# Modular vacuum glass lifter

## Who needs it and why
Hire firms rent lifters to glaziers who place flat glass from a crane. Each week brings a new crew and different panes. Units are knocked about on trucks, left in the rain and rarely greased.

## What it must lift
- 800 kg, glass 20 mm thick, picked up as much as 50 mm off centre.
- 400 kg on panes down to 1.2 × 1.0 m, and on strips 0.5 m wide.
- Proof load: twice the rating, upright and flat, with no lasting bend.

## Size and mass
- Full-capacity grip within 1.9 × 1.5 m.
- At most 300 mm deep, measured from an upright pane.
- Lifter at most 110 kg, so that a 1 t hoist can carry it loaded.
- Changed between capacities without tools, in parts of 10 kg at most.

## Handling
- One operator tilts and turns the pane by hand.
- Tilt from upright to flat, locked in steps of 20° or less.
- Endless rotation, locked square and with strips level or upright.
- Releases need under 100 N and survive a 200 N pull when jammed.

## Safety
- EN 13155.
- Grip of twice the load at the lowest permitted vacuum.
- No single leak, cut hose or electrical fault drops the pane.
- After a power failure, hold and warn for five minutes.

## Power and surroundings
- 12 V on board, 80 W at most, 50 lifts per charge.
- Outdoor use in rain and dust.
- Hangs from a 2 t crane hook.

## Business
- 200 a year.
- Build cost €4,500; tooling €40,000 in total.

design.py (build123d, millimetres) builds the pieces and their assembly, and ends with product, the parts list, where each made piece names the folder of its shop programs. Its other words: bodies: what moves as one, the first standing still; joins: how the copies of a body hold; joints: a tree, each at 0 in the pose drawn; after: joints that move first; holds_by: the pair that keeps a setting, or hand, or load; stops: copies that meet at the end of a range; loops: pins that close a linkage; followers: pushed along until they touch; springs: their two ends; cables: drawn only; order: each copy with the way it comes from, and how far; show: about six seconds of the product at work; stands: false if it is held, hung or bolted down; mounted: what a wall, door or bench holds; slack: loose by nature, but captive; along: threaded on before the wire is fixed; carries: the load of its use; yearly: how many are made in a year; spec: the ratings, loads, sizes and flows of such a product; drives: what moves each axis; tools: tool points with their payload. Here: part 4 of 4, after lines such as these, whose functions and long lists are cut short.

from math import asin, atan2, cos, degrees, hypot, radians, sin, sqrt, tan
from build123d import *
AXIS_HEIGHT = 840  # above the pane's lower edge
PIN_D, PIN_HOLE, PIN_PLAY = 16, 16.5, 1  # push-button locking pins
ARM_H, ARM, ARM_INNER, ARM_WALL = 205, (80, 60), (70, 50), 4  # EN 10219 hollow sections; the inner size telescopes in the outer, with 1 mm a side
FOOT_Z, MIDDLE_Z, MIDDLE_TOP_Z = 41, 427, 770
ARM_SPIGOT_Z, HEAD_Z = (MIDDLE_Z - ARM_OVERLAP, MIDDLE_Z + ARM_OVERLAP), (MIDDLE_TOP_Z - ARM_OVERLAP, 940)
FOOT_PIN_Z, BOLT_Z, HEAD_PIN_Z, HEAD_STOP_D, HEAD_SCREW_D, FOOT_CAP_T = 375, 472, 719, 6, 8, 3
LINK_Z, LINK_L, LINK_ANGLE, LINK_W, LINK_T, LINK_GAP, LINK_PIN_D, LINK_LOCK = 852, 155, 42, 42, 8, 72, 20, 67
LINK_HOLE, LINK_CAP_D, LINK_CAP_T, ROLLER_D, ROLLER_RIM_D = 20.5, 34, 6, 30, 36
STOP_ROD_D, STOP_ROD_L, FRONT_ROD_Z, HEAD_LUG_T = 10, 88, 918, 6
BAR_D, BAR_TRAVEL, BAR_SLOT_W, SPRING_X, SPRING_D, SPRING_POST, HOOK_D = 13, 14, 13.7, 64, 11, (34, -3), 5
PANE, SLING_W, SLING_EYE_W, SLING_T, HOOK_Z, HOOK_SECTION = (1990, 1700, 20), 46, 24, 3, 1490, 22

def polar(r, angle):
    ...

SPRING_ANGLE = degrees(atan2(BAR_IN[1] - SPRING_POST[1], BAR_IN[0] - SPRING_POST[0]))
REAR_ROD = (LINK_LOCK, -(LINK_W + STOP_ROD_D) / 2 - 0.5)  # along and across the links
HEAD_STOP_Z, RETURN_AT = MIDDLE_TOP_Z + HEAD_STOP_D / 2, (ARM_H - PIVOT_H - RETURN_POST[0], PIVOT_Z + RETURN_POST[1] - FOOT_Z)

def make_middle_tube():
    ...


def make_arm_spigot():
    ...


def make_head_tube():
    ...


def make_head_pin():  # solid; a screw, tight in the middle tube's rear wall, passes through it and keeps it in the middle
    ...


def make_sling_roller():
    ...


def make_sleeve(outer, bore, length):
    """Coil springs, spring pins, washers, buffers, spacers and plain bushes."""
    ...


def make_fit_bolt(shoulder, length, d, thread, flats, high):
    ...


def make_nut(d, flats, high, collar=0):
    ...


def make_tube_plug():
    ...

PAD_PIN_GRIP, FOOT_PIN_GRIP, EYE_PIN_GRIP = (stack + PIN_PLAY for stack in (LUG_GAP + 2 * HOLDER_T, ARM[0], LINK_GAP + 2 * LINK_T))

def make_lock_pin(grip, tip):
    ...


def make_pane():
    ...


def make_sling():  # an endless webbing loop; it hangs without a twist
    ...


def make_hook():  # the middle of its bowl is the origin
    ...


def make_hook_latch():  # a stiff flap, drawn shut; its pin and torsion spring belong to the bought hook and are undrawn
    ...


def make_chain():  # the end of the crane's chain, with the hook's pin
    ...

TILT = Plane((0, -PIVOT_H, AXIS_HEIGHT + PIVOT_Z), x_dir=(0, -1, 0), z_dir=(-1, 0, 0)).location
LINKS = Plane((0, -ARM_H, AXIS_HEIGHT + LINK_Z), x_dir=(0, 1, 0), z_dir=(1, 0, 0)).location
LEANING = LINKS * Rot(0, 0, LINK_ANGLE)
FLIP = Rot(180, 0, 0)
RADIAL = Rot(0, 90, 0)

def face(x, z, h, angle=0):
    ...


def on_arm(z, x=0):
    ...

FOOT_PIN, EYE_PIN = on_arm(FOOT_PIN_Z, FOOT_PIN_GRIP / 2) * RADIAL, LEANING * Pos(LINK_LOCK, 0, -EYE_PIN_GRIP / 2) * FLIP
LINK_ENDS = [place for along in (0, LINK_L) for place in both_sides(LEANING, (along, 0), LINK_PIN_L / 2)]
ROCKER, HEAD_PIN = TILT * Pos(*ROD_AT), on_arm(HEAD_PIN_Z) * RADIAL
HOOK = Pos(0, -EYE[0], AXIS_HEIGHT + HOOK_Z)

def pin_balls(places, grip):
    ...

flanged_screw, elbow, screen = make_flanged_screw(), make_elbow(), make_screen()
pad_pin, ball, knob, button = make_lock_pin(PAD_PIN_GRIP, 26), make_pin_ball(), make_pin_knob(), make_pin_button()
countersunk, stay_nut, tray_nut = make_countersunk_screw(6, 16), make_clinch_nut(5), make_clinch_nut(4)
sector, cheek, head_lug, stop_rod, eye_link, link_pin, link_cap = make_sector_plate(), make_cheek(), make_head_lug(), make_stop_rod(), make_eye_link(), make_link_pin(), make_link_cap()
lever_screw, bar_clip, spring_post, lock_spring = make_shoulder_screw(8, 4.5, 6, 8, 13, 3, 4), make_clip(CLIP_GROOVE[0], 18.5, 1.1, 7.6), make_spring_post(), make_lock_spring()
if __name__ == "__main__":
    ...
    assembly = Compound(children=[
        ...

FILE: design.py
        *[TILT * Pos(*SPRING_POST, side * SPRING_X) * Rot(0, 0, SPRING_ANGLE) * RADIAL * Pos(0, 0, HOOK_D / 2 + 1) * lock_spring for side in (1, -1)],  # Lock spring
        on_arm(MIDDLE_Z) * make_middle_tube(),  # Middle tube-1
        on_arm(ARM_SPIGOT_Z[0]) * make_arm_spigot(),  # Arm spigot-1
        on_arm(BOLT_Z, ARM[0] / 2) * RADIAL * make_fit_bolt(PIN_D, ARM[0], 12, 19, 24, 10),  # Spigot bolt-1
        on_arm(BOLT_Z, -ARM[0] / 2) * RADIAL * FLIP * make_sleeve(24, 13, 2.5),  # Spigot washer-1
        on_arm(BOLT_Z, -ARM[0] / 2 - 2.5) * RADIAL * FLIP * make_nut(12, 18, 10.8, 3.6),  # Spigot nut-1
        FOOT_PIN * make_lock_pin(FOOT_PIN_GRIP, 11),  # Foot pin-1
        FOOT_PIN * knob,  # Foot pin knob-1
        FOOT_PIN * button,  # Foot pin button-1
        *[place * ball for place in pin_balls([FOOT_PIN], FOOT_PIN_GRIP)],  # Foot pin ball
        EYE_PIN * make_lock_pin(EYE_PIN_GRIP, 19),  # Eye pin-1
        EYE_PIN * knob,  # Eye pin knob-1
        EYE_PIN * button,  # Eye pin button-1
        *[place * ball for place in pin_balls([EYE_PIN], EYE_PIN_GRIP)],  # Eye pin ball
        on_arm(HEAD_Z[0]) * make_head_tube(),  # Head tube-1
        HEAD_PIN * make_head_pin(),  # Head pin-1
        HEAD_PIN * Rot(-90, 0, 0) * Pos(0, 0, ARM[1] / 2) * flanged_screw,  # Head screw-1
        on_arm(HEAD_STOP_Z, -ARM[0] / 2) * RADIAL * make_sleeve(HEAD_STOP_D, 3.6, ARM[0]),  # Head stop-1
        on_arm(HEAD_Z[1]) * make_tube_plug(),  # Head plug-1
        *[LINKS * Pos(0, 0, x) * head_lug for x in (ARM_INNER[0] / 2 - 5 - HEAD_LUG_T, 5 - ARM_INNER[0] / 2)],  # Head lug
        LINKS * Pos(-(ARM_INNER[1] + STOP_ROD_D) / 2, FRONT_ROD_Z - LINK_Z) * stop_rod,  # Stop rod-1
        LEANING * Pos(*REAR_ROD) * stop_rod,  # Stop rod-2
        *[LEANING * Pos(0, 0, x) * eye_link for x in (LINK_GAP / 2, -LINK_GAP / 2 - LINK_T)],  # Eye link
        *[LEANING * Pos(along, 0) * link_pin for along in (0, LINK_L)],  # Link pin
        *[place * link_cap for place in LINK_ENDS],  # Link cap
        *[place * Pos(0, 0, LINK_CAP_T) * countersunk for place in LINK_ENDS],  # Link screw
        LEANING * Pos(LINK_L, 0) * make_sling_roller(),  # Sling roller-1
        LINKS * Pos(*polar(LINK_L, LINK_ANGLE)) * make_sling(),  # Sling-1
        HOOK * make_hook(),  # Crane hook-1
        HOOK * make_hook_latch(),  # Hook latch-1
        HOOK * make_chain(),  # Crane chain-1
        face(0, PANE[1] / 2 - AXIS_HEIGHT, 0) * make_pane(),  # Glass pane-1
    ])
